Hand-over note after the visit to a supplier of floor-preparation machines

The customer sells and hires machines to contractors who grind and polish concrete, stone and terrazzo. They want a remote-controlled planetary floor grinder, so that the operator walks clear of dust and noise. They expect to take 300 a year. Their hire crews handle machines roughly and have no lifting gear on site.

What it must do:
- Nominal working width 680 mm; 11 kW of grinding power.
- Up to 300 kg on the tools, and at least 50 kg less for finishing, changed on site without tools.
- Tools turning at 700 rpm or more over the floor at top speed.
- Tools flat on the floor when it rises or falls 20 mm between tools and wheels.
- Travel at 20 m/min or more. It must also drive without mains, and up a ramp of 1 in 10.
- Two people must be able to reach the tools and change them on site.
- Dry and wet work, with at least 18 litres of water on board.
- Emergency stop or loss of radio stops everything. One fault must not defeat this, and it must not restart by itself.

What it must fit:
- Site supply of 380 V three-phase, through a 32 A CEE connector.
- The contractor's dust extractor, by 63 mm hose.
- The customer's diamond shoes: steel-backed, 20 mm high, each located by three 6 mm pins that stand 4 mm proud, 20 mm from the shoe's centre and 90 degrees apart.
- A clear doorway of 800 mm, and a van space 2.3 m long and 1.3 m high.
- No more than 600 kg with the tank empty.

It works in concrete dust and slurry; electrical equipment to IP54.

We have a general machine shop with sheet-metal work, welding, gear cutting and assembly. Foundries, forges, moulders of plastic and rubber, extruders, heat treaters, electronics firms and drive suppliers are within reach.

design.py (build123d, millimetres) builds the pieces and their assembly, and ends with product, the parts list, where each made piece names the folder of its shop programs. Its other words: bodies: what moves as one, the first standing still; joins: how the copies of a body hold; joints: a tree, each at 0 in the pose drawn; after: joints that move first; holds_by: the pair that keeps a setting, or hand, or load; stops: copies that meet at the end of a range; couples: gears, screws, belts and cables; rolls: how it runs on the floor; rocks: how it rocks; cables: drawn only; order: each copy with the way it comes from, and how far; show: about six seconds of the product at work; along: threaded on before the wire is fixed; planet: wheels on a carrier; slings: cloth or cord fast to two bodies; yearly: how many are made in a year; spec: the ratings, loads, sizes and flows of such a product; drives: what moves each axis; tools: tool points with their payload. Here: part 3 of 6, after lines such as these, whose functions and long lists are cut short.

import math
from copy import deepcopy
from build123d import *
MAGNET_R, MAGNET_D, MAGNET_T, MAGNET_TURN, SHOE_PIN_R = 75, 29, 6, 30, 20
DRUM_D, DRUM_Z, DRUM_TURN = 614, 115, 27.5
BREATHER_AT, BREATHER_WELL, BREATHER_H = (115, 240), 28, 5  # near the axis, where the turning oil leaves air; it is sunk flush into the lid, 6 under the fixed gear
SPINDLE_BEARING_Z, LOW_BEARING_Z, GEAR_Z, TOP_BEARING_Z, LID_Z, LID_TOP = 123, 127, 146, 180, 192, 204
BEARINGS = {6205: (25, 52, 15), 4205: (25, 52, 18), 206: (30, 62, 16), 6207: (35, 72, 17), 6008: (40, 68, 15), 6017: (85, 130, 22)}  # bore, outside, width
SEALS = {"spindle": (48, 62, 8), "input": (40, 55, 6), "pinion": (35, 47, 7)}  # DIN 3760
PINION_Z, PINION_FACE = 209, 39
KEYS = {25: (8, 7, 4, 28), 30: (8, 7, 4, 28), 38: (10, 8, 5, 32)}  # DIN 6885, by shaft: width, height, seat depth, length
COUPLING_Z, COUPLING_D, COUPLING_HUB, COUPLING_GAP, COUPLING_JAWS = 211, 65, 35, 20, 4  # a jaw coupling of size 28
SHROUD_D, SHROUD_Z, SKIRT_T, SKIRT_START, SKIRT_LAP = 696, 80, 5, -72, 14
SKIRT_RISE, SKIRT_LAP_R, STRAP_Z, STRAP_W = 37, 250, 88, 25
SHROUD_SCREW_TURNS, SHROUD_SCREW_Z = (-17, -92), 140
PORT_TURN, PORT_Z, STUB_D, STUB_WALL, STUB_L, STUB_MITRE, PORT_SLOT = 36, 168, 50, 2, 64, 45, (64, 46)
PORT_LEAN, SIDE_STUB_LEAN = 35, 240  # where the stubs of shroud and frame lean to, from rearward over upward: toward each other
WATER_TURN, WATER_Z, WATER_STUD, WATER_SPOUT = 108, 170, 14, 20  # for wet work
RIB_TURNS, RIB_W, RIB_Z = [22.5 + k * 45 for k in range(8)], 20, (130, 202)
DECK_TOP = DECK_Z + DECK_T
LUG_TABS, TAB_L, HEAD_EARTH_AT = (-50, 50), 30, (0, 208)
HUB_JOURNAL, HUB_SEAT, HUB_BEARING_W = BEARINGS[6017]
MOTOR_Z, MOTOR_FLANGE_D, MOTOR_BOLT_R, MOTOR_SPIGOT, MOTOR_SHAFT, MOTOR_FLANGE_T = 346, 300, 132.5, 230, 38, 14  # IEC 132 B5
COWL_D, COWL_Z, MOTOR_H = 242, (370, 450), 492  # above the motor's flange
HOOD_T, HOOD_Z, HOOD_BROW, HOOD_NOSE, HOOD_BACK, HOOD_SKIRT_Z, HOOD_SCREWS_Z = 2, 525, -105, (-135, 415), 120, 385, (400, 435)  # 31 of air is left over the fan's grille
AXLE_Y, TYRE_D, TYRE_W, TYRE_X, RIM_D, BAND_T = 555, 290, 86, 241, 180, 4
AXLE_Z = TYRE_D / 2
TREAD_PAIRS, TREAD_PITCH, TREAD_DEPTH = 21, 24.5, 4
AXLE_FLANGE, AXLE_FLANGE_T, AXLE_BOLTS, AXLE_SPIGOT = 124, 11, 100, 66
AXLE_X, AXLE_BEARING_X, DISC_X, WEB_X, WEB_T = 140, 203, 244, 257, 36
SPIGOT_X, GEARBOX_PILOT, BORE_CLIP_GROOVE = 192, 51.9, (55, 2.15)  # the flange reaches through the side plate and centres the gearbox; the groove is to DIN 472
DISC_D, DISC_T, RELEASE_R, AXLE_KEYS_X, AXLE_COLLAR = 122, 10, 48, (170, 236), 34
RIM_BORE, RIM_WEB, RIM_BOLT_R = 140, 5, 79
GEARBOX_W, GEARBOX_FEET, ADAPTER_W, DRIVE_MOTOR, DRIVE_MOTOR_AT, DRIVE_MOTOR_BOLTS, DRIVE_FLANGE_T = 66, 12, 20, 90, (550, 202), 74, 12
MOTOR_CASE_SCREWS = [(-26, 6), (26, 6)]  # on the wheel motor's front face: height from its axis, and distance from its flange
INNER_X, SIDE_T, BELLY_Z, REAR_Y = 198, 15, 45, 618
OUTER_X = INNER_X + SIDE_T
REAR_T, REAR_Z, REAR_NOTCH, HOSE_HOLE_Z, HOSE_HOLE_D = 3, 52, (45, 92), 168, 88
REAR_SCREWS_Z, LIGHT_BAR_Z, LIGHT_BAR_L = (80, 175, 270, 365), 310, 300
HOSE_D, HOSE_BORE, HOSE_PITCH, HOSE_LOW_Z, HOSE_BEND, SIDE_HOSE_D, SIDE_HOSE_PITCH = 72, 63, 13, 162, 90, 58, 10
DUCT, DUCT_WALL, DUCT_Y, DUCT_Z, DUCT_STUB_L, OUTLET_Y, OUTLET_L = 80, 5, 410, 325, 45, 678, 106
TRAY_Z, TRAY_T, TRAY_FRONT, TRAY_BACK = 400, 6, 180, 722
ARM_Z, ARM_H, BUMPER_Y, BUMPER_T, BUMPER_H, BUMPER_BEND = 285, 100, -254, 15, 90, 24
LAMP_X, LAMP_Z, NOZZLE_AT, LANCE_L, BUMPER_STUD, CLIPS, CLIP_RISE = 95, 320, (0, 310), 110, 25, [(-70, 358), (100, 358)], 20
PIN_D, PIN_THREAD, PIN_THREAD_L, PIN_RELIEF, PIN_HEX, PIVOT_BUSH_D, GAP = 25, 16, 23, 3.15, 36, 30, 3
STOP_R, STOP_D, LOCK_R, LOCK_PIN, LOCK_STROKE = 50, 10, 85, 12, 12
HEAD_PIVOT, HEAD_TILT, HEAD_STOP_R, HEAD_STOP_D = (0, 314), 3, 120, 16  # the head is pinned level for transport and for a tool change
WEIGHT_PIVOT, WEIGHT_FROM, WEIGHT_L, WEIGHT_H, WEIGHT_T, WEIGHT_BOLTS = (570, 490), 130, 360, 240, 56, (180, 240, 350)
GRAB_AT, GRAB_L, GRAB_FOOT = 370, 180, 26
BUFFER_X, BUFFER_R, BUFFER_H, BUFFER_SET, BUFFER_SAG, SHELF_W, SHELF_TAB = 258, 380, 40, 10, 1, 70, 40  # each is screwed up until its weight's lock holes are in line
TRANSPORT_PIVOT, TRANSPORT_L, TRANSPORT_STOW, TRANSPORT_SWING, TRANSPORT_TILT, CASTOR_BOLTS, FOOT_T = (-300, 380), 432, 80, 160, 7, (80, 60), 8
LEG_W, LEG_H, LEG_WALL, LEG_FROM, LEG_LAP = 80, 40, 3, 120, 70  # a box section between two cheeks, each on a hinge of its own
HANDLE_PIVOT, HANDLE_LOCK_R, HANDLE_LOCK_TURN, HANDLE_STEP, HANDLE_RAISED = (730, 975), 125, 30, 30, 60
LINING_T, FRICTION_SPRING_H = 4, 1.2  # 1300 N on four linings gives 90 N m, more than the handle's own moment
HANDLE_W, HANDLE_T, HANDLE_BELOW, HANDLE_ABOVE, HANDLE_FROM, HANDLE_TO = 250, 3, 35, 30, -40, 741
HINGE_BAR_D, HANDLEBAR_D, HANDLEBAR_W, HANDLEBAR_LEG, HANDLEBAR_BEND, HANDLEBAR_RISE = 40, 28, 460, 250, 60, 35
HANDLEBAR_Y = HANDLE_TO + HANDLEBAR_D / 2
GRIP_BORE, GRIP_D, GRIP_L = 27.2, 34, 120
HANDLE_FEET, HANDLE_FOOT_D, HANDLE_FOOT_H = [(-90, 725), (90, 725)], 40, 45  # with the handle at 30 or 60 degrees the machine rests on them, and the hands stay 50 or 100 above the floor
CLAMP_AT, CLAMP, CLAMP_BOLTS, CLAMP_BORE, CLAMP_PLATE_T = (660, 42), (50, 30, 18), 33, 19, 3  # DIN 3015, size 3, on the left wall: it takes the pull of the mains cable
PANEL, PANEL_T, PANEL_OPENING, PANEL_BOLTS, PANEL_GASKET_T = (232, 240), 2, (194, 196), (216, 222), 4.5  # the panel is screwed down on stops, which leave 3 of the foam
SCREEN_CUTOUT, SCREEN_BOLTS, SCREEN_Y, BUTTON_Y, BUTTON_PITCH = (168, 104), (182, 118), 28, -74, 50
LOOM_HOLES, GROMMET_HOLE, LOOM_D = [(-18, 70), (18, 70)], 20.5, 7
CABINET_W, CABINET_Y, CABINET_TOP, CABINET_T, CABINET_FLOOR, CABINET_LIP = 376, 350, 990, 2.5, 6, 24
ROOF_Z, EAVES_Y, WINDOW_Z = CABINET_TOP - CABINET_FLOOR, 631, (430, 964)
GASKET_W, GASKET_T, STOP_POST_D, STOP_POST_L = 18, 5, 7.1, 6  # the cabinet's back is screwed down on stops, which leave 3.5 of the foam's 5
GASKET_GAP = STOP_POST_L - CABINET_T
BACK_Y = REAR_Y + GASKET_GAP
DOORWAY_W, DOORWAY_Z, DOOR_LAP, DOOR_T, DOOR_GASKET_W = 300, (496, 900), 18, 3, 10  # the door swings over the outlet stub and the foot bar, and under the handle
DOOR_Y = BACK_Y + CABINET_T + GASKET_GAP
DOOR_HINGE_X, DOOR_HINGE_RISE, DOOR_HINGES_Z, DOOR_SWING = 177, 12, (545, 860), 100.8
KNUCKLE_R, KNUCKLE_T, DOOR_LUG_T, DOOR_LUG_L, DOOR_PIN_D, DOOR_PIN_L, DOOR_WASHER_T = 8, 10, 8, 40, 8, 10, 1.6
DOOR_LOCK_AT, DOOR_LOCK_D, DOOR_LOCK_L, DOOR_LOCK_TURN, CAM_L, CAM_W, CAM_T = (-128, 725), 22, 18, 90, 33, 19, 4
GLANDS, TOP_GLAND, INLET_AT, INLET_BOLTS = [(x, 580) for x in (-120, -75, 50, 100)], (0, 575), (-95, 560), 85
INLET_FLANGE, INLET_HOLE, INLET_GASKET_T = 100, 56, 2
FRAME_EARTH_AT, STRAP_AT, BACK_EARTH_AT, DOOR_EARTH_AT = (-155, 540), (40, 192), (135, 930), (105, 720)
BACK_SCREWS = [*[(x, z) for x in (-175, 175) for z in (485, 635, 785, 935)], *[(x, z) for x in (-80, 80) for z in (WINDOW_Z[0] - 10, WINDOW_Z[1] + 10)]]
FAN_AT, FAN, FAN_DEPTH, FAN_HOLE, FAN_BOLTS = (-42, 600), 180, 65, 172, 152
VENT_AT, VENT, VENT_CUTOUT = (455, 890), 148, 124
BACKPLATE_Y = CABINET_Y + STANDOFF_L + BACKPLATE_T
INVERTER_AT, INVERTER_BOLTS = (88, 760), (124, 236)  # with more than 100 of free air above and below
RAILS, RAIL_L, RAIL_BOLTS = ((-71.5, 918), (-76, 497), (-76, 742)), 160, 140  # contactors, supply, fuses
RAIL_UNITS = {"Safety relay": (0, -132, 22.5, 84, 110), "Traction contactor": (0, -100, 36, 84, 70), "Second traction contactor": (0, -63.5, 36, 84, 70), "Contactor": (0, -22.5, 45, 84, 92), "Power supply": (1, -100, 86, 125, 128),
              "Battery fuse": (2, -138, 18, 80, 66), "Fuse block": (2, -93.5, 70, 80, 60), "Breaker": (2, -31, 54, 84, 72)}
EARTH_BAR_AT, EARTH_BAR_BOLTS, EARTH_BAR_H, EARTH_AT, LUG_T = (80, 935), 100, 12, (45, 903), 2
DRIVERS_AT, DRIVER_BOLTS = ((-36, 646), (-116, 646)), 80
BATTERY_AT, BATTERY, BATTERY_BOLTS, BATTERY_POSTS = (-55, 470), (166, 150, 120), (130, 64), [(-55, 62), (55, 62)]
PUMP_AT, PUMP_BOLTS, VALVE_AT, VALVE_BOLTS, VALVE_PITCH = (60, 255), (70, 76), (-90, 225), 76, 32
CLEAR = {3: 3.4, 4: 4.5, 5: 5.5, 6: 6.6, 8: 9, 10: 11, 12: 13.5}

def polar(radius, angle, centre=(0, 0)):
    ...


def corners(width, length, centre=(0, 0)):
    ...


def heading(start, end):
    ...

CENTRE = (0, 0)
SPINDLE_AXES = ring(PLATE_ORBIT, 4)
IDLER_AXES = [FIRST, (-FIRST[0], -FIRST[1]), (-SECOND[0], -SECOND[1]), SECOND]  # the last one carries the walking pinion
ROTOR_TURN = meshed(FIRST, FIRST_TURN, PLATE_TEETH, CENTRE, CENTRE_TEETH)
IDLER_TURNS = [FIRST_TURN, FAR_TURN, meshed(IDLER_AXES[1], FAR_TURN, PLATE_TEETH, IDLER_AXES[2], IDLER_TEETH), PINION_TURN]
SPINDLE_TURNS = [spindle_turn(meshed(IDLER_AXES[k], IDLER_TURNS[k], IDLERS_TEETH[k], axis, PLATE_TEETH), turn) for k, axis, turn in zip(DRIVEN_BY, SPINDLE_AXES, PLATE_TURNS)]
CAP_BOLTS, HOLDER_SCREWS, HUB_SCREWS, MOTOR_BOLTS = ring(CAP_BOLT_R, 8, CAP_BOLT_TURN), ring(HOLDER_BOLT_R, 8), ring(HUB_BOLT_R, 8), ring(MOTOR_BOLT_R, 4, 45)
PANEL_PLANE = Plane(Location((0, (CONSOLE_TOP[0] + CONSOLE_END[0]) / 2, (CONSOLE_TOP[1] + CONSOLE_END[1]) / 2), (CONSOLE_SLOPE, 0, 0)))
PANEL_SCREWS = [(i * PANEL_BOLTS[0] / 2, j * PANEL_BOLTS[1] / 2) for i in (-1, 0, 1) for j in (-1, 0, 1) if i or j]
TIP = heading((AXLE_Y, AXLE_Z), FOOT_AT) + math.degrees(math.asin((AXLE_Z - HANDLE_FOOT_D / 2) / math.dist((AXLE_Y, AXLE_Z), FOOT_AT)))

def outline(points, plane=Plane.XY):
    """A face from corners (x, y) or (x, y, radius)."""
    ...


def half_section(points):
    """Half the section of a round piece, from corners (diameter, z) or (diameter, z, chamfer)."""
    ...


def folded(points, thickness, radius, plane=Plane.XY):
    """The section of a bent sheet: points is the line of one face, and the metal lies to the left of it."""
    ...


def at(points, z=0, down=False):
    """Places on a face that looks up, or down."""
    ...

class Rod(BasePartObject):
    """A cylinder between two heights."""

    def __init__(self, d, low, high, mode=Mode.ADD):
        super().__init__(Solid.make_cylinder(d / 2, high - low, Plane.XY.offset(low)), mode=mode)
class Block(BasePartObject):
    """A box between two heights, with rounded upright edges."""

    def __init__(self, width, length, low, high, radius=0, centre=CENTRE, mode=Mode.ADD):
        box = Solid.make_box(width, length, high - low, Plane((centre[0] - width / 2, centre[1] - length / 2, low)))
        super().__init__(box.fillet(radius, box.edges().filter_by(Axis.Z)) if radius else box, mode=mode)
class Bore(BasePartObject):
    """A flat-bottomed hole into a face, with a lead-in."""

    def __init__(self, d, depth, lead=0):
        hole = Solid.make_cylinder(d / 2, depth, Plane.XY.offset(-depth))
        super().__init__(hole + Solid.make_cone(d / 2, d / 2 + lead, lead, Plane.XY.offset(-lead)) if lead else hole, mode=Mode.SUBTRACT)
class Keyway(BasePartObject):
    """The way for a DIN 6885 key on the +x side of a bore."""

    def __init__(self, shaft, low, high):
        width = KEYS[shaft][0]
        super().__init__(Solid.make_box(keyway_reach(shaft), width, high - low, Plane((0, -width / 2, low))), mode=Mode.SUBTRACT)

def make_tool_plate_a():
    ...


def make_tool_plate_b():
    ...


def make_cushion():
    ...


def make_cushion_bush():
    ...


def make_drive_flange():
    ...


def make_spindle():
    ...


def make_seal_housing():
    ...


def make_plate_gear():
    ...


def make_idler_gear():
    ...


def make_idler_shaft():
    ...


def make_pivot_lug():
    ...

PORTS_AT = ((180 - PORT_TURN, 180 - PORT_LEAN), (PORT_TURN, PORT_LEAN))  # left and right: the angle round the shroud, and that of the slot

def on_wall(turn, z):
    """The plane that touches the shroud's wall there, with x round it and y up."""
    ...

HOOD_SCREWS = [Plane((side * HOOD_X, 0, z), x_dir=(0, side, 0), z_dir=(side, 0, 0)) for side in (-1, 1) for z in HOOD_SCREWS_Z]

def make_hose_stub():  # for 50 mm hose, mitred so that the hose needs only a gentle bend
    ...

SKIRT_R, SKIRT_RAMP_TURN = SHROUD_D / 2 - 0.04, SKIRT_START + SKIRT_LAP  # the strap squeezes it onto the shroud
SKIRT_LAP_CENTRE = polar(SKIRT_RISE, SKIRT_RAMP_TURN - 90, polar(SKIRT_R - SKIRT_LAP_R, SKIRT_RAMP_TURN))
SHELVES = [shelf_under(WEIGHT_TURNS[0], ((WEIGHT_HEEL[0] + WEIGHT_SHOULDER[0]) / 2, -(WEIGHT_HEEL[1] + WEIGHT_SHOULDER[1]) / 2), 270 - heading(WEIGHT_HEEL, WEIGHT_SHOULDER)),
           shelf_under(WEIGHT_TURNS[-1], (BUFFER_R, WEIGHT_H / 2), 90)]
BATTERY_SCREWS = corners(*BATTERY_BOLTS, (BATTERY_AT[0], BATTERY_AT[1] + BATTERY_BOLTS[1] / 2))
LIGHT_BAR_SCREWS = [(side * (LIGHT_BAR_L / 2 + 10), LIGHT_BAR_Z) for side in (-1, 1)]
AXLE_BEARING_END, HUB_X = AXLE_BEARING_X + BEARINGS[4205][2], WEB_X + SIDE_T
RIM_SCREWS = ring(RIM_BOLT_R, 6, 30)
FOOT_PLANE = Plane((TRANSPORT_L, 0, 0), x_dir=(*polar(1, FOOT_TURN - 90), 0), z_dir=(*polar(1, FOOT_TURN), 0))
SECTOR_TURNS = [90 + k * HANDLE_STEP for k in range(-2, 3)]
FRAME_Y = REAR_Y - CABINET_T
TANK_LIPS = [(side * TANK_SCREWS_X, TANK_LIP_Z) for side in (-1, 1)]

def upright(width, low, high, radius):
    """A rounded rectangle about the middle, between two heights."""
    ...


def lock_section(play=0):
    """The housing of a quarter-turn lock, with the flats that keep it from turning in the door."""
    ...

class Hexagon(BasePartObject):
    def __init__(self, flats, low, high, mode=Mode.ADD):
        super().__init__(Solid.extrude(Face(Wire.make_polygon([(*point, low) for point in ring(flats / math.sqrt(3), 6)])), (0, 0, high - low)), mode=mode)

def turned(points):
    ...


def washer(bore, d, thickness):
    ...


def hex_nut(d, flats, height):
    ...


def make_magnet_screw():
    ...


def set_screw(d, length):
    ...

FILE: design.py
def make_pot_magnet():
    return turned([(5.4, -MAGNET_T), (MAGNET_D, -MAGNET_T, 0.5), (MAGNET_D, 0, 0.3), (10.4, 0), (5.4, -2.5)])


def bearing_ring(number, outer):
    bore, d, width = BEARINGS[number]
    split_d = bore + 0.32 * (d - bore)
    if outer:
        return turned([(split_d + 0.06, 0.3), (d - 0.32 * (d - bore), 0.3), (d - 0.32 * (d - bore), 0), (d, 0, 0.6), (d, width, 0.6), (d - 0.32 * (d - bore), width), (d - 0.32 * (d - bore), width - 0.3), (split_d + 0.06, width - 0.3)])
    return turned([(bore, 0, 0.6), (split_d, 0), (split_d, width), (bore, width, 0.6)])


def make_pinion_sleeve():
    """The seal runs on it, 2.5 clear of the keyseat that passes through its lip first. Its lower end leads the lip on, and stops the shaft on the bearing's inner ring"""
    bore, d, height = BEARINGS[206][0], SEALS["pinion"][0], PINION_Z - TOP_BEARING_Z - BEARINGS[206][2]
    return turned([(bore, 0), (d - 1.5, 0), (d, 1.8), (d, height), (bore, height, 0.3)])


def lip_seal(name):
    bore, d, width = SEALS[name]
    return turned([(bore, 0), (d, 0), (d, width), (d - 3, width), (d - 3, 1.5), (bore + 4, 1.5), (bore + 4, width - 1), (bore, width - 1)])


def parallel_key(shaft, length=None):
    width, height, depth, usual = KEYS[shaft]
    with BuildPart() as key:
        with BuildSketch(Plane((shaft / 2 - depth, 0, 0), x_dir=(0, 0, 1), z_dir=(1, 0, 0))):
            SlotOverall(length or usual, width)
        extrude(amount=height)
    return key.part


def circlip(groove, d, thickness):
    with BuildPart() as clip:
        add(washer(groove, d, thickness))
        Block(d, 2.5, 0, thickness, centre=(-d / 2, 0), mode=Mode.SUBTRACT)
    return clip.part


def make_filler_plug():
    with BuildPart() as plug:
        revolve(half_section([(0, -12), (20, -12, 0.8), (20, 0), (25, 0), (25, 4, 0.6), (0, 4)]))
        Hexagon(10, -3, 4, Mode.SUBTRACT)
    return plug.part


def make_level_plug():
    with BuildPart() as plug:
        revolve(half_section([(0, -12), (12, -12, 0.8), (12, 0), (17, 0), (17, 3, 0.4), (0, 3)]))
        Hexagon(13, 3, 9)
    return plug.part


def make_breather():
    with BuildPart() as plug:
        Hexagon(16, 0, 2.5)
        revolve(half_section([(6, -10), (12, -10, 0.8), (12, 0), (15, 0), (15, BREATHER_H, 1), (0, BREATHER_H), (0, 3), (6, 3)]))
    return plug.part


def make_lock_nut():
    with BuildPart() as nut:
        revolve(half_section([(HUB_JOURNAL, 0), (98, 0), (110, 3.5), (110, 16, 0.5), (HUB_JOURNAL, 16)]))
        with PolarLocations(55, 4):
            Block(7, 8, 0, 16, mode=Mode.SUBTRACT)
    return nut.part


def make_stiff_nut():
    with BuildPart() as nut:
        add(hex_nut(10, 16, 8.4))
        revolve(half_section([(10, 8.4), (15, 8.4), (15, 11.4, 1.1), (10, 11.4)]))
    return nut.part


def make_friction_spring():  # as it sits, pressed down from its free height of 1.9
    return turned([(10.2, FRICTION_SPRING_H - 1), (28, 0), (28, 1), (10.2, FRICTION_SPRING_H)])


def make_buffer():
    return turned([(0, -28), (10, -28, 0.8), (10, 0), (50, 0), (50, 12), (34, BUFFER_H, 3), (0, BUFFER_H)])


def make_handle_foot():
    r = HANDLE_FOOT_D / 2
    with BuildPart() as foot:
        revolve(outline([(0, -13), (4, -13), (4, 0), (r, 0), (r, HANDLE_FOOT_H, r - 0.01), (0, HANDLE_FOOT_H)], Plane.XZ))
    return foot.part


def make_grab_handle():
    half = GRAB_L / 2
    with BuildPart() as handle:
        with Locations(Location((0, 0, 48), (0, 90, 0))):
            Rod(GRAB_FOOT - 2, -half, half)
        with at([(-half, 0), (half, 0)]):
            Rod(GRAB_FOOT, 0, 61)
        with at([(-half, 0), (half, 0)], 61):
            Bore(14, 46)
            Bore(CLEAR[8], 61)
    return handle.part


def jaw_sectors(count, width, start, inner, low, high):
    """The jaws of a coupling or the teeth of its spider, each so many degrees wide."""
    jaw = Solid.revolve(outline([(inner / 2, low), (COUPLING_D / 2, low), (COUPLING_D / 2, high), (inner / 2, high)], Plane.XZ).face(), width, Axis.Z)
    return [jaw.rotate(Axis.Z, start - width / 2 + k * 360 / count) for k in range(count)]


JAW_W = 90 / COUPLING_JAWS


def make_coupling_hub():
    with BuildPart() as hub:
        revolve(half_section([(MOTOR_SHAFT, 0, 0.5), (COUPLING_D, 0, 1), (COUPLING_D, COUPLING_HUB), (MOTOR_SHAFT, COUPLING_HUB)]))
        add(jaw_sectors(COUPLING_JAWS, JAW_W, JAW_W, 42, COUPLING_HUB, COUPLING_HUB + COUPLING_GAP - 2.5))
        Keyway(MOTOR_SHAFT, 0, COUPLING_HUB)
        with Locations(Plane((-COUPLING_D / 2, 0, COUPLING_HUB / 2), z_dir=(-1, 0, 0))):
            Bore(8, 15)
    return hub.part


def make_coupling_spider():  # its pads keep the hubs apart
    with BuildPart() as spider:
        revolve(half_section([(30, 2.5), (41, 2.5), (41, COUPLING_GAP - 2.5), (30, COUPLING_GAP - 2.5)]))
        add(jaw_sectors(2 * COUPLING_JAWS, JAW_W, 0, 40, 2.5, COUPLING_GAP - 2.5))
        with PolarLocations(28, 2 * COUPLING_JAWS):
            Rod(4, 0, COUPLING_GAP)
    return spider.part


def make_plunger_body():
    with BuildPart() as body:
        Hexagon(24, 0, 9)
        revolve(half_section([(0, -SIDE_T), (20, -SIDE_T, 1), (20, 20, 1), (0, 20)]))
        Rod(16, -4, 2 + LOCK_STROKE, Mode.SUBTRACT)
        Hole(LOCK_PIN / 2 + 0.05)
    return body.part


def make_plunger_pin():
    tip = -SIDE_T - LOCK_STROKE
    return turned([(0, tip), (LOCK_PIN, tip, 1), (LOCK_PIN, -4), (15.6, -4), (15.6, 2), (LOCK_PIN, 2), (LOCK_PIN, 21), (20, 21), (22, 33), (33, 37), (33, 45, 2.5), (0, 45)])

# Bought units

def make_main_motor():
    with BuildPart() as motor:
        revolve(half_section([(0, -4), (MOTOR_SPIGOT, -4, 0.8), (MOTOR_SPIGOT, 0), (MOTOR_FLANGE_D, 0), (MOTOR_FLANGE_D, MOTOR_FLANGE_T, 2), (206, MOTOR_FLANGE_T), (206, COWL_Z[0]), (COWL_D, COWL_Z[0]), (COWL_D, COWL_Z[1]), (190, MOTOR_H), (0, MOTOR_H)]))
        for z in (COWL_Z[0] + 12, COWL_Z[1] - 33):  # beads rolled into the fan's cowl
            with Locations((0, 0, z)):
                Torus(COWL_D / 2 + 2, 4, mode=Mode.SUBTRACT)
        with Locations(*[Rot(0, 0, -90) * seat.location * Pos(0, 0, -HOOD_T) for seat in HOOD_SCREWS]):
            Bore(5, 10)
        with PolarLocations(110, 32):
            Block(18, 6, 45, 360)
        Block(150, 75, 170, 320, 10, (0, 132))  # terminal box
        Block(156, 6, 167, 323, 2, (0, 169))
        with Locations(*[Plane((x, 172, z), z_dir=(0, 1, 0)) for x, z in corners(136, 136, (0, 245))]):  # the screws of its lid
            Rod(10, 0, 3)
        with Locations(*[Plane((side * 100, 0, 335), x_dir=(0, 0, 1), z_dir=(side, 0, 0)) for side in (-1, 1)]):  # eyebolts, by which the head is lifted
            Rod(30, 0, 30)
            with Locations(Location((0, 0, 48), (90, 0, 0))):
                Torus(21, 6)
        for d in range(40, 170, 24):  # fan grille
            revolve(half_section([(d, MOTOR_H - 4), (d + 12, MOTOR_H - 4), (d + 12, MOTOR_H), (d, MOTOR_H)]), mode=Mode.SUBTRACT)
        with Locations((0, 145, 0)):
            Rod(30, 150, 170)
        with at(MOTOR_BOLTS, MOTOR_FLANGE_T):
            Bore(14.5, MOTOR_FLANGE_T)
        Rod(90, -4, 0, Mode.SUBTRACT)
        Rod(45.4, -4, 60.2, Mode.SUBTRACT)
        Rod(121, 59.8, 320.2, Mode.SUBTRACT)
    return motor.part


def make_main_rotor():
    with BuildPart() as rotor:
        revolve(half_section([(0, -80), (MOTOR_SHAFT, -80, 1), (MOTOR_SHAFT, 0), (45, 0), (45, 60), (120, 60), (120, 320), (0, 320)]))
        with Locations((0, 0, -40)):
            add(parallel_key(MOTOR_SHAFT, 70))
    return rotor.part


DRIVE_MOTOR_X, HOLLOW_SHAFT_X = INNER_X - GEARBOX_FEET - GEARBOX_W - ADAPTER_W, AXLE_X - 4
MOTOR_OFFSET = (DRIVE_MOTOR_AT[0] - AXLE_Y, DRIVE_MOTOR_AT[1] - AXLE_Z)


def adapter_screws(side):
    return corners(DRIVE_MOTOR_BOLTS, DRIVE_MOTOR_BOLTS, (side * MOTOR_OFFSET[0], MOTOR_OFFSET[1]))


def gearbox(side):
    """A flat hollow-shaft gearhead on four feet; z = 0 is the face on the side plate, and y is up."""
    back = -GEARBOX_FEET - GEARBOX_W
    with BuildPart() as case:
        extrude(outline([(side * x, y, 6) for x, y in ((-66, -68), (50, -68), (61, -50), (61, 116), (-44, 116), (-66, 78))], Plane.XY.offset(back)), GEARBOX_W)
        Block(DRIVE_MOTOR, DRIVE_MOTOR, back - ADAPTER_W, back, 6, (side * MOTOR_OFFSET[0], MOTOR_OFFSET[1]))
        for low in (back, -GEARBOX_FEET - 13):  # reliefs at the bolts of its two halves
            for y, length in ((-20, 36), (86, 40)):
                Block(24, length, low, low + 13, 0, (side * -66, y), Mode.SUBTRACT)
        for y, length in ((-5, 50), (56, 26)):  # slots for prising them apart
            Block(6, length, back + GEARBOX_W / 2 - 1, back + GEARBOX_W / 2 + 1, 0, (side * -66, y), Mode.SUBTRACT)
        with at(adapter_screws(side), back - ADAPTER_W, down=True):
            Bore(5, 12)
        with at(corners(AXLE_BOLTS, AXLE_BOLTS)):
            Rod(18, -GEARBOX_FEET, 0)
        revolve(half_section([(0, -GEARBOX_FEET), (GEARBOX_PILOT, -GEARBOX_FEET), (GEARBOX_PILOT, 0, 0.5), (0, 0)]))
        Rod(32.4, -4, 0, Mode.SUBTRACT)
        Rod(40.2, HOLLOW_SHAFT_X - 0.2 - INNER_X, -3.8, Mode.SUBTRACT)
        with at(corners(AXLE_BOLTS, AXLE_BOLTS)):
            Bore(8, 16)
    return case.part


def make_hollow_shaft():  # it slides on the axle's key
    length = INNER_X - HOLLOW_SHAFT_X
    with BuildPart() as shaft:
        revolve(half_section([(25, 0, 0.5), (40, 0), (40, length - 4), (32, length - 4), (32, length), (25, length, 0.5)]))
        Keyway(25, 0, length)
    return shaft.part


CASE_SCREW_SEATS = [Plane((-DRIVE_MOTOR / 2, *place), z_dir=(-1, 0, 0)) for place in MOTOR_CASE_SCREWS]


def make_wheel_motor():
    with BuildPart() as motor:
        Block(DRIVE_MOTOR, DRIVE_MOTOR, 0, 44, 10)
        Rod(60, 44, 60)  # brake
        with at(corners(DRIVE_MOTOR - 10, DRIVE_MOTOR - 10)):  # reliefs for its screws
            Block(20, 20, DRIVE_FLANGE_T, 44, 5, mode=Mode.SUBTRACT)
        with at(corners(DRIVE_MOTOR_BOLTS, DRIVE_MOTOR_BOLTS), DRIVE_FLANGE_T):
            Bore(CLEAR[5], DRIVE_FLANGE_T)
        with Locations(*CASE_SCREW_SEATS):
            Bore(4, 8)
    return motor.part


def make_wheel_rim():
    width, web = TYRE_W - 12, HUB_X - TYRE_X - 6
    with BuildPart() as rim:
        revolve(half_section([(RIM_D, 0), (RIM_D + 2 * BAND_T, 0), (RIM_D + 2 * BAND_T, width), (RIM_D, width), (RIM_D, web + RIM_WEB), (RIM_BORE, web + RIM_WEB), (RIM_BORE, web), (RIM_D, web)]))
        with at(RIM_SCREWS):
            Hole(CLEAR[8] / 2)
    return rim.part


def make_tyre():
    """A solid tyre with staggered blocks."""
    def crown(top, wall):
        with BuildSketch(Plane.XZ) as section:
            with BuildLine():
                ThreePointArc((top - 3, -wall[-1][1]), (top, 0), (top - 3, wall[-1][1]))
                Polyline((top - 3, -wall[-1][1]), *[(x, -z) for x, z in wall[::-1]], *wall, (top - 3, wall[-1][1]))
            make_face()
        return section.sketch

    r, half = TYRE_D / 2, TYRE_W / 2
    block = [(-14, -2), (-3.5, -9.3), (3.5, -9.3), (14, -2)]
    with BuildPart() as rows:
        for row, count in enumerate((4, 3)):
            with BuildSketch(Plane.YZ.rotated((0, 0, row * 180 / TREAD_PAIRS)).offset(r - TREAD_DEPTH - 5)):
                with GridLocations(0, TREAD_PITCH, 1, count):
                    add(outline(block + [(x, -z) for x, z in block[::-1]]))
            extrude(amount=TREAD_DEPTH + 6)
        revolve(crown(r, [(r - 20, half - 1.5)]), mode=Mode.INTERSECT)
    with BuildPart() as tyre:
        revolve(crown(r - TREAD_DEPTH, [(RIM_D / 2 + BAND_T, half - 6), (RIM_D / 2 + 8, half - 5), (RIM_D / 2 + 14, half), (r - 16, half), (r - 12, half - 1)]))
        add([deepcopy(rows.part).rotate(Axis.Z, k * 360 / TREAD_PAIRS) for k in range(TREAD_PAIRS)], clean=False)
    return tyre.part


CUFF, CUFF_LIP, SOCKET = 32, 3, 20


def ribbed_hose(path, bore, d, pitch, smooth):
    """Wire-wound hose along a path, with a smooth length at each end."""
    ribs = round((path.length - 2 * smooth) / pitch)
    step, root = (path.length - 2 * smooth) / ribs, bore + 3
    stations = [(0, root), *[(smooth + (k + share) * step, size) for k in range(ribs) for share, size in ((0, root), (0.35, d), (0.65, d))], (path.length - smooth, root), (path.length, root)]
    across, outside, inside = Plane(path @ 0, z_dir=path % 0).x_dir, [], []
    for along, size in stations:
        here, way = path @ (along / path.length), path % (along / path.length)
        across = (across - way * across.dot(way)).normalized()
        outside.append(Wire.make_circle(size / 2, Plane(here, across, way)))
        if size == root:
            inside.append(Wire.make_circle(bore / 2, Plane(here, across, way)))
    with BuildPart() as hose:
        add(Solid.make_loft(outside, ruled=True))
        add(Solid.make_loft(inside, ruled=True), mode=Mode.SUBTRACT)
    return hose.part


HOSE_START, HOSE_END = DUCT_Z - DUCT / 2 - 8, TRAY_Z - 8


def mitred(face, turn):
    """The place of a hose stub that stands on that plane and leans toward that angle in it."""
    return face.location * Rot(0, 0, turn + 180) * Rot(0, -STUB_MITRE, 0)


PORT_STUBS = [mitred(on_wall(turn, PORT_Z), lean_to) for turn, lean_to in PORTS_AT]
FRAME_STUBS = [mitred(Plane((side * OUTER_X, DUCT_Y, DUCT_Z), x_dir=(0, 1, 0), z_dir=(side, 0, 0)), side * SIDE_STUB_LEAN) for side in (-1, 1)]


def make_dust_hose():
    with BuildLine(Plane.YZ) as path:
        FilletPolyline((DUCT_Y, HOSE_START), (DUCT_Y, HOSE_LOW_Z), (OUTLET_Y, HOSE_LOW_Z), (OUTLET_Y, HOSE_END), radius=HOSE_BEND - 8)
    return ribbed_hose(path.wire(), HOSE_BORE, HOSE_D, HOSE_PITCH, CUFF)


def side_hose(number):
    """One bend, of 80 mm radius at its tightest and 70 with the head tilted; such hose takes 60."""
    on_port, on_frame_stub = ([(stubs[number] * Pos(0, 0, STUB_L + CUFF_LIP + along)).position for along in (0, SOCKET, SOCKET + reach)] for stubs, reach in ((PORT_STUBS, 35), (FRAME_STUBS, 50)))
    with BuildLine() as path:
        Line(*on_port[:2])
        Bezier(*on_port[1:], *on_frame_stub[:0:-1])
        Line(on_frame_stub[1], on_frame_stub[0])
    return ribbed_hose(path.wire(), STUB_D, SIDE_HOSE_D, SIDE_HOSE_PITCH, SOCKET)


def make_hose_cuff():
    return turned([(STUB_D, -CUFF), (STUB_D + 3, -CUFF), (STUB_D + 3, -3), (SIDE_HOSE_D, -2), (SIDE_HOSE_D, CUFF_LIP + SOCKET), (STUB_D + 3.1, CUFF_LIP + SOCKET), (STUB_D + 3.1, CUFF_LIP),
                   (STUB_D - 2 * STUB_WALL, CUFF_LIP), (STUB_D - 2 * STUB_WALL, 0), (STUB_D, 0)])


def hose_clamp(bore):
    with BuildPart() as clamp:
        Rod(bore + 4.6, -6, 6)
        Block(10, 22, -6, 6, 2, (bore / 2 + 6, 0))
        Rod(bore + 3, -6, 6, Mode.SUBTRACT)
    return clamp.part


def make_skirt_strap():
    """Webbing drawn tight over the skirt, with its buckle and loose tail."""
    def hull(out):
        r, lap_turn = SKIRT_R + SKIRT_T + out, heading(CENTRE, SKIRT_LAP_CENTRE)
        with BuildSketch() as sketch:
            with BuildLine():
                wrap = CenterArc(CENTRE, r, SKIRT_RAMP_TURN, 360 - 2 * (SKIRT_RAMP_TURN - lap_turn))
                lap = CenterArc(SKIRT_LAP_CENTRE, r - SKIRT_R + SKIRT_LAP_R, SKIRT_RAMP_TURN, -2 * (SKIRT_RAMP_TURN - lap_turn))
                Line(wrap @ 0, lap @ 0)
                Line(wrap @ 1, lap @ 1)
            make_face()
        return sketch.sketch

    with BuildPart() as strap:
        extrude(hull(1), STRAP_W)
        extrude(outline([polar(352, 16), polar(366, 19), polar(368, 22), polar(352, 22)]), STRAP_W)
        extrude(folded([polar(364, 21), (344, 152), (334, 196), (340, 211), (362, 228)], 1, 8), STRAP_W)
        extrude(hull(0), STRAP_W, mode=Mode.SUBTRACT)
    return strap.part


def make_grip():
    with BuildPart() as grip:
        revolve(outline([(0, 0), (GRIP_BORE / 2, 0), (GRIP_BORE / 2, -GRIP_L), (GRIP_D / 2, -GRIP_L), (GRIP_D / 2, GRIP_D / 2, GRIP_D / 2 - 0.1), (0, GRIP_D / 2)], Plane.XZ))
    return grip.part


CASTOR_H, CASTOR_D, CASTOR_TRAIL = 128, 100, 32


def make_castor_plate():
    with BuildPart() as plate:
        Block(CASTOR_BOLTS[0] + 20, CASTOR_BOLTS[1] + 22, 0, 4, 8)
        revolve(half_section([(0, 4), (66, 4), (66, 9), (16, 9), (16, 17.4), (26, 17.4), (26, 21), (0, 21)]))
        with at(corners(*CASTOR_BOLTS)):
            Hole(CLEAR[8] / 2)
    return plate.part


def make_castor_fork():
    axle = (CASTOR_TRAIL, CASTOR_H - CASTOR_D / 2)
    with BuildPart() as fork:
        extrude(outline([(-30, 9.2), (32, 9.2), (axle[0] + 16, axle[1] + 14, 10), (axle[0] - 14, axle[1] + 14, 10)], Plane.XZ), 22, both=True)
        Block(200, 37, 17.2, CASTOR_H, mode=Mode.SUBTRACT)
        Rod(16.2, 0, 20, Mode.SUBTRACT)
        with Locations(Location((axle[0], 0, axle[1]), (90, 0, 0))):
            Rod(12, -22.5, 22.5)
    return fork.part


def make_castor_wheel():
    return turned([(12.1, -18.3), (24, -18.3), (28, -14), (76, -14), (80, -17), (CASTOR_D, -17, 4), (CASTOR_D, 17, 4), (80, 17), (76, 14), (28, 14), (24, 18.3), (12.1, 18.3)])


def make_gland():
    with BuildPart() as gland:
        Hexagon(30, 0, 6)
        revolve(half_section([(0, -8), (25, -8, 0.8), (25, 10), (29, 10), (29, 24, 4), (0, 24)]))
        Hole(17 / 2)
    return gland.part


def make_lamp():
    with BuildPart() as lamp:
        revolve(half_section([(0, -BUMPER_STUD), (12, -BUMPER_STUD, 0.8), (12, 0), (36, 0), (60, 16), (60, 50, 2), (52, 50), (52, 47), (0, 47)]))
    return lamp.part


def bulkhead(stud, length, jet):
    with BuildPart() as fitting:
        Hexagon(17, 0, 7)
        revolve(half_section([(4, -stud), (12, -stud, 0.8), (12, length, 2), (jet, length), (jet, length - 4), (4, length - 6)]))
        Rod(4, 0, 7, Mode.SUBTRACT)
    return fitting.part


def flanged_unit(flange, holes, body, height, screw=5):
    """A housing on a thin foot with screw holes."""
    with BuildPart() as unit:
        Block(*flange, 0, 3, 3)
        Block(*body, 3, height, 4)
        with at(holes, 3):
            Bore(CLEAR[screw], 3)
    return unit.part


def make_light_bar():
    return flanged_unit((LIGHT_BAR_L + 36, 20), [(x, 0) for x, z in LIGHT_BAR_SCREWS], (LIGHT_BAR_L, 20), 8)


def make_inverter():
    with BuildPart() as inverter:
        add(flanged_unit((140, 250), corners(*INVERTER_BOLTS), (140, 218), 165))
        with GridLocations(12, 0, 10, 1):  # heat sink
            Block(7, 218, 10, 60, mode=Mode.SUBTRACT)
        Block(70, 90, 165, 170, 4, (0, 45))  # keypad
    return inverter.part


def make_wheel_driver():
    with BuildPart() as driver:
        add(flanged_unit((70, 92), [(0, -DRIVER_BOLTS / 2), (0, DRIVER_BOLTS / 2)], (70, 66), 32))
        Block(60, 14, 32, 42, centre=(0, -24))  # terminals
        Block(40, 10, 32, 40, centre=(0, 26))
    return driver.part


def make_din_rail():  # EN 60715
    with BuildPart() as rail:
        extrude(folded([(-17.5, 6.5), (-13.5, 6.5), (-13.5, 0), (13.5, 0), (13.5, 6.5), (17.5, 6.5)], 1, 0.3, Plane.YZ), RAIL_L / 2, both=True)
        with at([(-RAIL_BOLTS / 2, 0), (RAIL_BOLTS / 2, 0)], 1):
            Bore(CLEAR[5], 1)
    return rail.part


def rail_unit(width, height, depth):
    with BuildPart() as unit:
        Block(width, height, 4, 4 + 0.7 * depth, 2)
        Block(width, height / 2, 4 + 0.7 * depth, 4 + depth, 2)
        Block(width, 35, 6.5, 7.5, mode=Mode.SUBTRACT)
        Block(width, 34, 4, 6.5, mode=Mode.SUBTRACT)
    return unit.part


BATTERY_INSERTS = [(x - BATTERY_AT[0], y - BATTERY_AT[1]) for x, y in BATTERY_SCREWS]


def make_battery():
    with BuildPart() as battery:
        Block(*BATTERY[:2], 0, BATTERY[2], 6)
        fillet(battery.edges().group_by(Axis.Z)[-1], 4)
        with at(BATTERY_POSTS):
            Rod(14, BATTERY[2], BATTERY[2] + 10)
        with at(BATTERY_INSERTS, down=True):
            Bore(6, 12)
    return battery.part


def make_grommet():  # its membrane is stretched round one cable
    rim = GROMMET_HOLE + 5
    return turned([(12, -2), (rim, -2, 1), (rim, 0), (GROMMET_HOLE, 0), (GROMMET_HOLE, HANDLE_T), (rim, HANDLE_T), (rim, HANDLE_T + 2, 1), (LOOM_D + 4, HANDLE_T + 7), (LOOM_D, HANDLE_T + 7), (LOOM_D, HANDLE_T + 4), (12, HANDLE_T)])


def make_fan():
    with BuildPart() as fan:
        Block(FAN, FAN, 0, FAN_DEPTH, 8)
        Rod(FAN_HOLE, 0, FAN_DEPTH, Mode.SUBTRACT)
        Rod(70, 0, FAN_DEPTH - 2)
        with PolarLocations(60, 7):
            Box(56, 46, 2, rotation=(50, 0, 0), align=(Align.CENTER, Align.MIN, Align.MIN))
        with at(corners(FAN_BOLTS, FAN_BOLTS), FAN_DEPTH):
            Bore(4, 25)
    return fan.part


def louvres(size, width, height):
    """A grille whose slats shed the water, over a mat; its gasket lies on z = 0."""
    with BuildPart() as grille:
        Block(size, size, 0, height, 5)
        Block(width, width, 0, height, 2, mode=Mode.SUBTRACT)
        Block(width, width, 0, 1)  # the mat
        with Locations((0, 0, height - 3.5)):
            with GridLocations(0, 10, 1, width // 10):
                Box(width + 2, 9, 1.2, rotation=(-35, 0, 0))
    return grille.part


def make_fan_filter():
    with BuildPart() as grille:
        add(louvres(FAN + 24, FAN - 4, 10))
        with at(corners(FAN_BOLTS, FAN_BOLTS)):
            Rod(26, 0, 10)
        with at(corners(FAN_BOLTS, FAN_BOLTS), 10):
            Bore(9, 7)
            Bore(CLEAR[4], 10)
    return grille.part


def make_outlet_filter():  # four barbs snap behind the wall
    half, behind = VENT_CUTOUT / 2, -CABINET_T
    with BuildPart() as vent:
        add(louvres(VENT, VENT_CUTOUT - 4, 8))
        Block(VENT_CUTOUT, VENT_CUTOUT, -20, 0, 2)
        Block(VENT_CUTOUT - 3, VENT_CUTOUT - 3, -20, 0, mode=Mode.SUBTRACT)
        barb = extrude(outline([(half - 1, behind), (half + 0.9, behind), (half - 0.2, behind - 6), (half - 1, behind - 6)], Plane.XZ), 10, both=True, mode=Mode.PRIVATE)
        with PolarLocations(0, 4):
            add(barb)
    return vent.part


def make_back_gasket():
    with BuildPart() as gasket:
        with BuildSketch():
            add(upright(CABINET_W - 2 * (CABINET_LIP - GASKET_W - 1), WINDOW_Z[0] - GASKET_W - 1, WINDOW_Z[1] + GASKET_W + 1, 0))
            add(upright(CABINET_W - 2 * (CABINET_LIP - 1), WINDOW_Z[0] - 1, WINDOW_Z[1] + 1, 0), mode=Mode.SUBTRACT)
            with Locations(*BACK_SCREWS):
                Circle(STOP_POST_D / 2, mode=Mode.SUBTRACT)
        extrude(amount=GASKET_T)
    return gasket.part


def make_door_gasket():  # soft, so that one lock shuts the door on it; stuck to the door on z = 0
    with BuildPart() as gasket:
        with BuildSketch():
            for out, mode in ((DOOR_GASKET_W + 3, Mode.ADD), (3, Mode.SUBTRACT)):
                add(upright(DOORWAY_W + 2 * out, DOORWAY_Z[0] - out, DOORWAY_Z[1] + out, 6 + out), mode=mode)
        extrude(amount=-GASKET_T)
    return gasket.part


def make_panel_gasket():
    with BuildPart() as gasket:
        Block(PANEL[0] - 2, PANEL[1] - 2, 0, PANEL_GASKET_T, 7)
        Block(PANEL_OPENING[0] + 2, PANEL_OPENING[1] + 2, 0, PANEL_GASKET_T, 7, mode=Mode.SUBTRACT)
        with at(PANEL_SCREWS):
            Hole(STOP_POST_D / 2)
    return gasket.part


def quadrant(d, low, high, arc):
    return Solid.make_cylinder(d / 2, high - low, Plane.XY.offset(low), arc)


def make_door_lock():  # the housing; its flange lies on z = 0
    with BuildPart() as housing:
        revolve(half_section([(0, 0), (28, 0), (28, 5, 1.5), (0, 5)]))
        extrude(lock_section(), -DOOR_LOCK_L)
        Rod(17.2, -6.1, 5, Mode.SUBTRACT)
        Hole(12.2 / 2)
        add(quadrant(17.2, -10, -6, 2 * DOOR_LOCK_TURN), mode=Mode.SUBTRACT)  # the way of the spindle's stop
    return housing.part


def make_lock_spindle():
    with BuildPart() as spindle:
        revolve(half_section([(0, -DOOR_LOCK_L - 0.2), (12, -DOOR_LOCK_L - 0.2), (12, -6), (17, -6), (17, 5, 0.5), (0, 5)]))
        add(quadrant(17, -9.8, -6, DOOR_LOCK_TURN))
        Block(8, 8, -DOOR_LOCK_L - CAM_T, -DOOR_LOCK_L)
        Block(9, 2.4, -2, 5, mode=Mode.SUBTRACT)  # keyway
        with at([CENTRE], -DOOR_LOCK_L - CAM_T, down=True):
            Bore(5, 10)
    return spindle.part


def make_lock_cam():  # cranked to bear behind the cabinet's back, with a ramp on each edge that draws the door in
    hub, tip = -DOOR_LOCK_L - 0.2, -DOOR_T - GASKET_GAP - CABINET_T
    with BuildPart() as cam:
        extrude(folded([(CAM_L, tip), (19, tip), (12, hub), (-9, hub)], CAM_T, 1, Plane.XZ), CAM_W / 2, both=True)
        for side in (-1, 1):
            extrude(outline([(side * (CAM_W / 2 - 6), tip), (side * CAM_W / 2, tip), (side * CAM_W / 2, tip - 2)], Plane.YZ), CAM_L, mode=Mode.SUBTRACT)
        Block(8.1, 8.1, hub - CAM_T, hub, mode=Mode.SUBTRACT)
    return cam.part


def make_door_pin():  # ISO 7379; its shoulder seats on z = 0
    with BuildPart() as screw:
        revolve(half_section([(0, -11), (6, -11, 0.5), (6, 0), (DOOR_PIN_D - 0.03, 0), (DOOR_PIN_D - 0.03, DOOR_PIN_L), (13, DOOR_PIN_L), (13, DOOR_PIN_L + 5.5, 0.5), (0, DOOR_PIN_L + 5.5)]))
        Hexagon(4, DOOR_PIN_L + 2, DOOR_PIN_L + 5.5, Mode.SUBTRACT)
    return screw.part


CLAMP_SCREWS = [(side * CLAMP_BOLTS / 2, 0) for side in (-1, 1)]


def make_clamp_plate():
    with BuildPart() as plate:
        Block(*CLAMP[:2], 0, CLAMP_PLATE_T, 1)
        with at(CLAMP_SCREWS):
            Rod(12, CLAMP_PLATE_T, CLAMP_PLATE_T + 7)
            Hole(6 / 2)
    return plate.part


def make_clamp_half():  # its parting face is z = 0
    with BuildPart() as half:
        Block(*CLAMP[:2], 0, CLAMP[2], 3)
        with Locations(Rot(90, 0, 0)):
            Rod(CLAMP_BORE, -CLAMP[1], CLAMP[1], Mode.SUBTRACT)
        with at(CLAMP_SCREWS, CLAMP[2]):
            Bore(12.2, 7.5)
            Bore(CLEAR[6], CLAMP[2])
    return half.part


def make_earth_bar():
    return flanged_unit((EARTH_BAR_BOLTS + 12, 12), [(-EARTH_BAR_BOLTS / 2, 0), (EARTH_BAR_BOLTS / 2, 0)], (EARTH_BAR_BOLTS - 14, 12), EARTH_BAR_H)


def make_main_switch():
    with BuildPart() as switch:
        Block(50, 50, -55, 0, 4)
        revolve(half_section([(0, 0), (22, 0), (22, 15, 0.5), (0, 15)]))
    return switch.part


def make_switch_knob():
    with BuildPart() as knob:
        revolve(half_section([(22, 0), (62, 0), (62, 14, 3), (0, 14), (0, 10), (22, 10)]))
        Block(52, 14, 14, 32, 5)
        with Locations(Location((16, 0, 23), (90, 0, 0))):  # for a padlock
            Rod(8, -7, 7, Mode.SUBTRACT)
    return knob.part


def make_battery_switch():
    with BuildPart() as switch:
        revolve(half_section([(0, -45), (44, -45, 2), (44, 0), (22, 0), (22, 15, 0.5), (0, 15)]))
        Block(20, 5, 15, 40, 2)  # key
        with at([(0, -11), (0, 11)]):
            Rod(8, -57, -45)
    return switch.part


INLET_SHROUD, INLET_SEAT, INLET_TOP = 63, 22, 55


def make_inlet():  # IEC 60309, 32 A, watertight: its bayonet ring draws the connector down on a sealing ring
    with BuildPart() as inlet:
        Block(INLET_FLANGE, INLET_FLANGE, 0, 5, 8)
        revolve(half_section([(0, -30), (54, -30, 2), (54, 5), (76, 5), (76, 16), (92, 16, 2), (92, 38, 1), (82, 38), (82, INLET_SEAT), (INLET_SHROUD, INLET_SEAT), (INLET_SHROUD, INLET_TOP, 1), (57.5, INLET_TOP), (57.5, 10), (0, 10)]))
        with PolarLocations(46, 12, 15):  # grip ribs
            Block(5, 6, 19, 36, 1)
        with PolarLocations(44, 2):  # the bayonet's gates, which also drain the ring
            Block(8, 14, INLET_SEAT, 38, mode=Mode.SUBTRACT)
        with PolarLocations(15, 4):
            Rod(6, 10, 50)
        with at(corners(INLET_BOLTS, INLET_BOLTS), 5):
            Bore(CLEAR[5], 5)
    return inlet.part


def make_inlet_gasket():
    with BuildPart() as gasket:
        Block(INLET_FLANGE, INLET_FLANGE, 0, INLET_GASKET_T, 8)
        Hole(INLET_HOLE / 2)
        with at(corners(INLET_BOLTS, INLET_BOLTS)):
            Hole(5 / 2)
    return gasket.part


def make_inlet_cap():  # it is stretched over the inlet, down to the sealing ring, and stays on a tether
    rim = INLET_SEAT + 3 - INLET_TOP
    return turned([(61.5, rim, 1), (72, rim, 1), (72, 4, 2), (0, 4), (0, 0), (61.5, 0)])


def make_receiver():
    with BuildPart() as receiver:
        Block(60, 80, -30, 0, 6)
        Rod(12, 0, 15)
    return receiver.part


def make_aerial():
    return turned([(12, 0), (20, 0), (20, 16, 2), (10, 22), (8, 130, 2), (0, 130), (0, 10), (12, 10)])


def make_screen():
    with BuildPart() as screen:
        Block(196, 132, 0, 8, 5)
        Block(SCREEN_CUTOUT[0] - 1, SCREEN_CUTOUT[1] - 1, -30, 0, 2)
        Block(155, 88, 7, 8, mode=Mode.SUBTRACT)
        with at(corners(*SCREEN_BOLTS), down=True):
            Bore(4, 7)
    return screen.part


def pilot_device(head):
    """A 22 mm switch whose head has that outline."""
    return turned([(0, -45), (21, -45, 1), (21, -14), (22, -14), (22, 0), (29, 0), *head])


def make_pump():
    with BuildPart() as pump:
        add(flanged_unit((PUMP_BOLTS[0] + 14, PUMP_BOLTS[1] + 14), corners(*PUMP_BOLTS), (70, 36), 20))
        with Locations(Location((0, 0, 32), (0, 90, 0))):
            Rod(48, -60, 25)
            Block(54, 54, 25, 55, 10)
    return pump.part


def make_valve():  # one inlet, and an outlet under each coil
    with BuildPart() as valve:
        add(flanged_unit((VALVE_BOLTS + 14, 26), [(-VALVE_BOLTS / 2, 0), (VALVE_BOLTS / 2, 0)], (VALVE_PITCH + 28, 26), 26))
        with GridLocations(VALVE_PITCH, 0, 2, 1):
            Rod(26, 26, 54)
    return valve.part


def make_strainer():
    with BuildPart() as strainer:
        revolve(half_section([(8, -10), (13.2, -10, 0.6), (13.2, 0), (24, 0), (24, 34, 3), (12, 34), (12, 44), (8, 44)]))
    return strainer.part


# Where things stand

FLIP = Rot(180, 0, 0)
MACHINE = Pos(0, 0, AXLE_Z) * Rot(-TIP, 0, 0) * Pos(0, -AXLE_Y, -AXLE_Z)
DRUM = MACHINE * Rot(0, 0, DRUM_TURN)
ROTOR = DRUM * Rot(0, 0, ROTOR_TURN)
SPINDLES = [DRUM * Pos(*axis) * Rot(0, 0, turn) for axis, turn in zip(SPINDLE_AXES, SPINDLE_TURNS)]
IDLERS = [DRUM * Pos(*axis) * Rot(0, 0, turn) for axis, turn in zip(IDLER_AXES, IDLER_TURNS)]
HANDS = (-1, 1, 1, -1)
SIDES = (-1, 1)
HANDLE = MACHINE * Pos(0, *HANDLE_PIVOT) * Rot(HANDLE_RAISED, 0, 0)
CONSOLE = HANDLE * PANEL_PLANE.location * Pos(0, 0, STOP_POST_L - HANDLE_T)
CABLE_CLAMP = HANDLE * Plane((-HANDLE_W / 2, *CLAMP_AT), x_dir=(0, 0, 1), z_dir=(-1, 0, 0)).location
HANDLEBAR = HANDLE * Pos(0, HANDLEBAR_Y) * Rot(HANDLEBAR_RISE, 0, 0)
ALONG = Plane.YZ.location  # for flat pieces: x rearward, y up, z across


def lift(z):
    return Pos(0, 0, z)


def outward(side, x, place, turn=0):
    """On one side, x from the middle, with z pointing outward and x at an angle from rearward."""
    return MACHINE * Plane((side * x, *place), x_dir=(0, *polar(1, turn)), z_dir=(side, 0, 0)).location


def rearward(y):
    """On a face that looks to the rear, as seen from there."""
    return MACHINE * Plane((0, y, 0), x_dir=(-1, 0, 0), z_dir=(0, 1, 0)).location


def on(place, points, z=0, down=False):
    return [place * Location((x, y, z), (180 * down, 0, 0)) for x, y in points]


AXLES = [outward(side, 0, (AXLE_Y, AXLE_Z), 90) for side in SIDES]
GEARBOXES = [outward(side, INNER_X, (AXLE_Y, AXLE_Z), 90 - 90 * side) for side in SIDES]
WEIGHT_ARMS = [outward(side, OUTER_X + GAP, WEIGHT_PIVOT, 180) for side in SIDES]

SHELF_TOPS = [MACHINE * Plane((side * BUFFER_X, *place), x_dir=(side, 0, 0), z_dir=(0, *polar(1, turn))).location for side in SIDES for place, turn in SHELVES]
TRANSPORT_ARM = outward(1, 0, TRANSPORT_PIVOT, TRANSPORT_STOW)
TRANSPORT_CHEEKS = [outward(side, LEG_W / 2, TRANSPORT_PIVOT, TRANSPORT_STOW) for side in SIDES]
FOOT = TRANSPORT_ARM * FOOT_PLANE.location
CASTOR = FOOT * lift(FOOT_T)
CASTOR_AXLE = CASTOR * Location((CASTOR_TRAIL, 0, CASTOR_H - CASTOR_D / 2), (90, 0, 0))
# Each hinge, on the inner face of the plate that holds its bush: head, handle, weights, transport wheel
HINGES = [*[outward(side, INNER_X, HEAD_PIVOT) for side in SIDES], *[outward(side, INNER_X, HANDLE_PIVOT, HANDLE_LOCK_TURN) for side in SIDES], *WEIGHT_ARMS, *TRANSPORT_CHEEKS]
PLUNGERS = [HINGES[3] * Pos(HANDLE_LOCK_R, 0, SIDE_T), *[hinge * Pos(LOCK_R, 0, SIDE_T) for hinge in HINGES[4:7]], *[axle * Pos(RELEASE_R, 0, HUB_X) for axle in AXLES],
            HINGES[2] * Pos(HANDLE_LOCK_R, 0, SIDE_T), HINGES[1] * Pos(-LOCK_R, 0, SIDE_T), HINGES[7] * Pos(LOCK_R, 0, SIDE_T)]
# The handle's stop screws also clamp each sector between two linings, so that the handle stays where it is let go; z points inward
FRICTIONS, FRICTION_WASHER_Z = [hinge * Pos(STOP_R, 0) * FLIP for hinge in HINGES[2:4]], 2 * LINING_T + SIDE_T
SECTOR_X, SECTOR_TURN = INNER_X - LINING_T, HANDLE_LOCK_TURN - HANDLE_RAISED - SECTOR_TURNS[0]
COUPLING_HUBS = [ROTOR * lift(COUPLING_Z), ROTOR * lift(COUPLING_Z + 2 * COUPLING_HUB + COUPLING_GAP) * FLIP]
STUBS = [MACHINE * place for place in PORT_STUBS + FRAME_STUBS]
SHROUD_SCREWS, WATER_INLET = [MACHINE * on_wall(turn, SHROUD_SCREW_Z).location for turn in SHROUD_SCREW_TURNS], MACHINE * on_wall(WATER_TURN, WATER_Z).location
RIBS = [MACHINE * on_wall(turn, sum(RIB_Z) / 2).location for turn in RIB_TURNS]
HOOD = MACHINE * lift(MOTOR_Z)
WHEEL_MOTORS = [outward(side, DRIVE_MOTOR_X, DRIVE_MOTOR_AT) * FLIP for side in SIDES]
BACKPLATE, DOOR_FRAME, BACK, DOOR, REAR = (rearward(y) for y in (BACKPLATE_Y, FRAME_Y, BACK_Y, DOOR_Y, REAR_Y + REAR_T))
DOOR_LOCK = DOOR * Pos(*DOOR_LOCK_AT, DOOR_T) * Rot(0, 0, 180)
# The door's hinges, on the face of each knuckle that its lug runs on. They look away from each other, so that the door can't be lifted off
DOOR_AXIS = [MACHINE * Pos(-DOOR_HINGE_X, BACK_Y + CABINET_T + DOOR_HINGE_RISE, z) for z in DOOR_HINGES_Z]
DOOR_PINS = [DOOR_AXIS[0] * FLIP, DOOR_AXIS[1]]
BUMPER_FACE = MACHINE * Plane((0, BUMPER_Y, 0), x_dir=(1, 0, 0), z_dir=(0, -1, 0)).location
ON_RAIL = {name: BACKPLATE * Pos(x, RAILS[rail][1]) for name, (rail, x, *size) in RAIL_UNITS.items()}
END_CLAMPS = [(end(x + side * (width / 2 + 4) for rail, x, width, *size in RAIL_UNITS.values() if rail == k), z) for k, (middle, z) in enumerate(RAILS) for side, end in zip(SIDES, (min, max))]
EARTHS = [*on(BACKPLATE, [EARTH_AT]), *on(MACHINE, [FRAME_EARTH_AT, STRAP_AT], TRAY_Z, True), *on(MACHINE, [HEAD_EARTH_AT], DECK_TOP), *on(DOOR, [DOOR_EARTH_AT], 0, True), *on(BACK, [BACK_EARTH_AT], 0, True)]
CLIP_SEATS = [outward(side, INNER_X, place, 90) * FLIP for side in SIDES for place in CLIPS]
CLINCHES = [*on(rearward(CABINET_Y + CABINET_T), TANK_LIPS), *on(REAR, LIGHT_BAR_SCREWS, -REAR_T, True)]

if __name__ == "__main__":
    inner, outer = ({number: bearing_ring(number, ring_outside) for number in BEARINGS} for ring_outside in (False, True))
    plate_a, plate_b, pot_magnet, magnet_screw, shoe_pin = make_tool_plate_a(), make_tool_plate_b(), make_pot_magnet(), make_magnet_screw(), set_screw(6, 16)
    cushion, cushion_bush, drive_flange, spindle, seal_housing = make_cushion(), make_cushion_bush(), make_drive_flange(), make_spindle(), make_seal_housing()
    plate_gear, idler_gear, idler_shaft, hose_stub, pivot_lug = make_plate_gear(), make_idler_gear(), make_idler_shaft(), make_hose_stub(), make_pivot_lug()
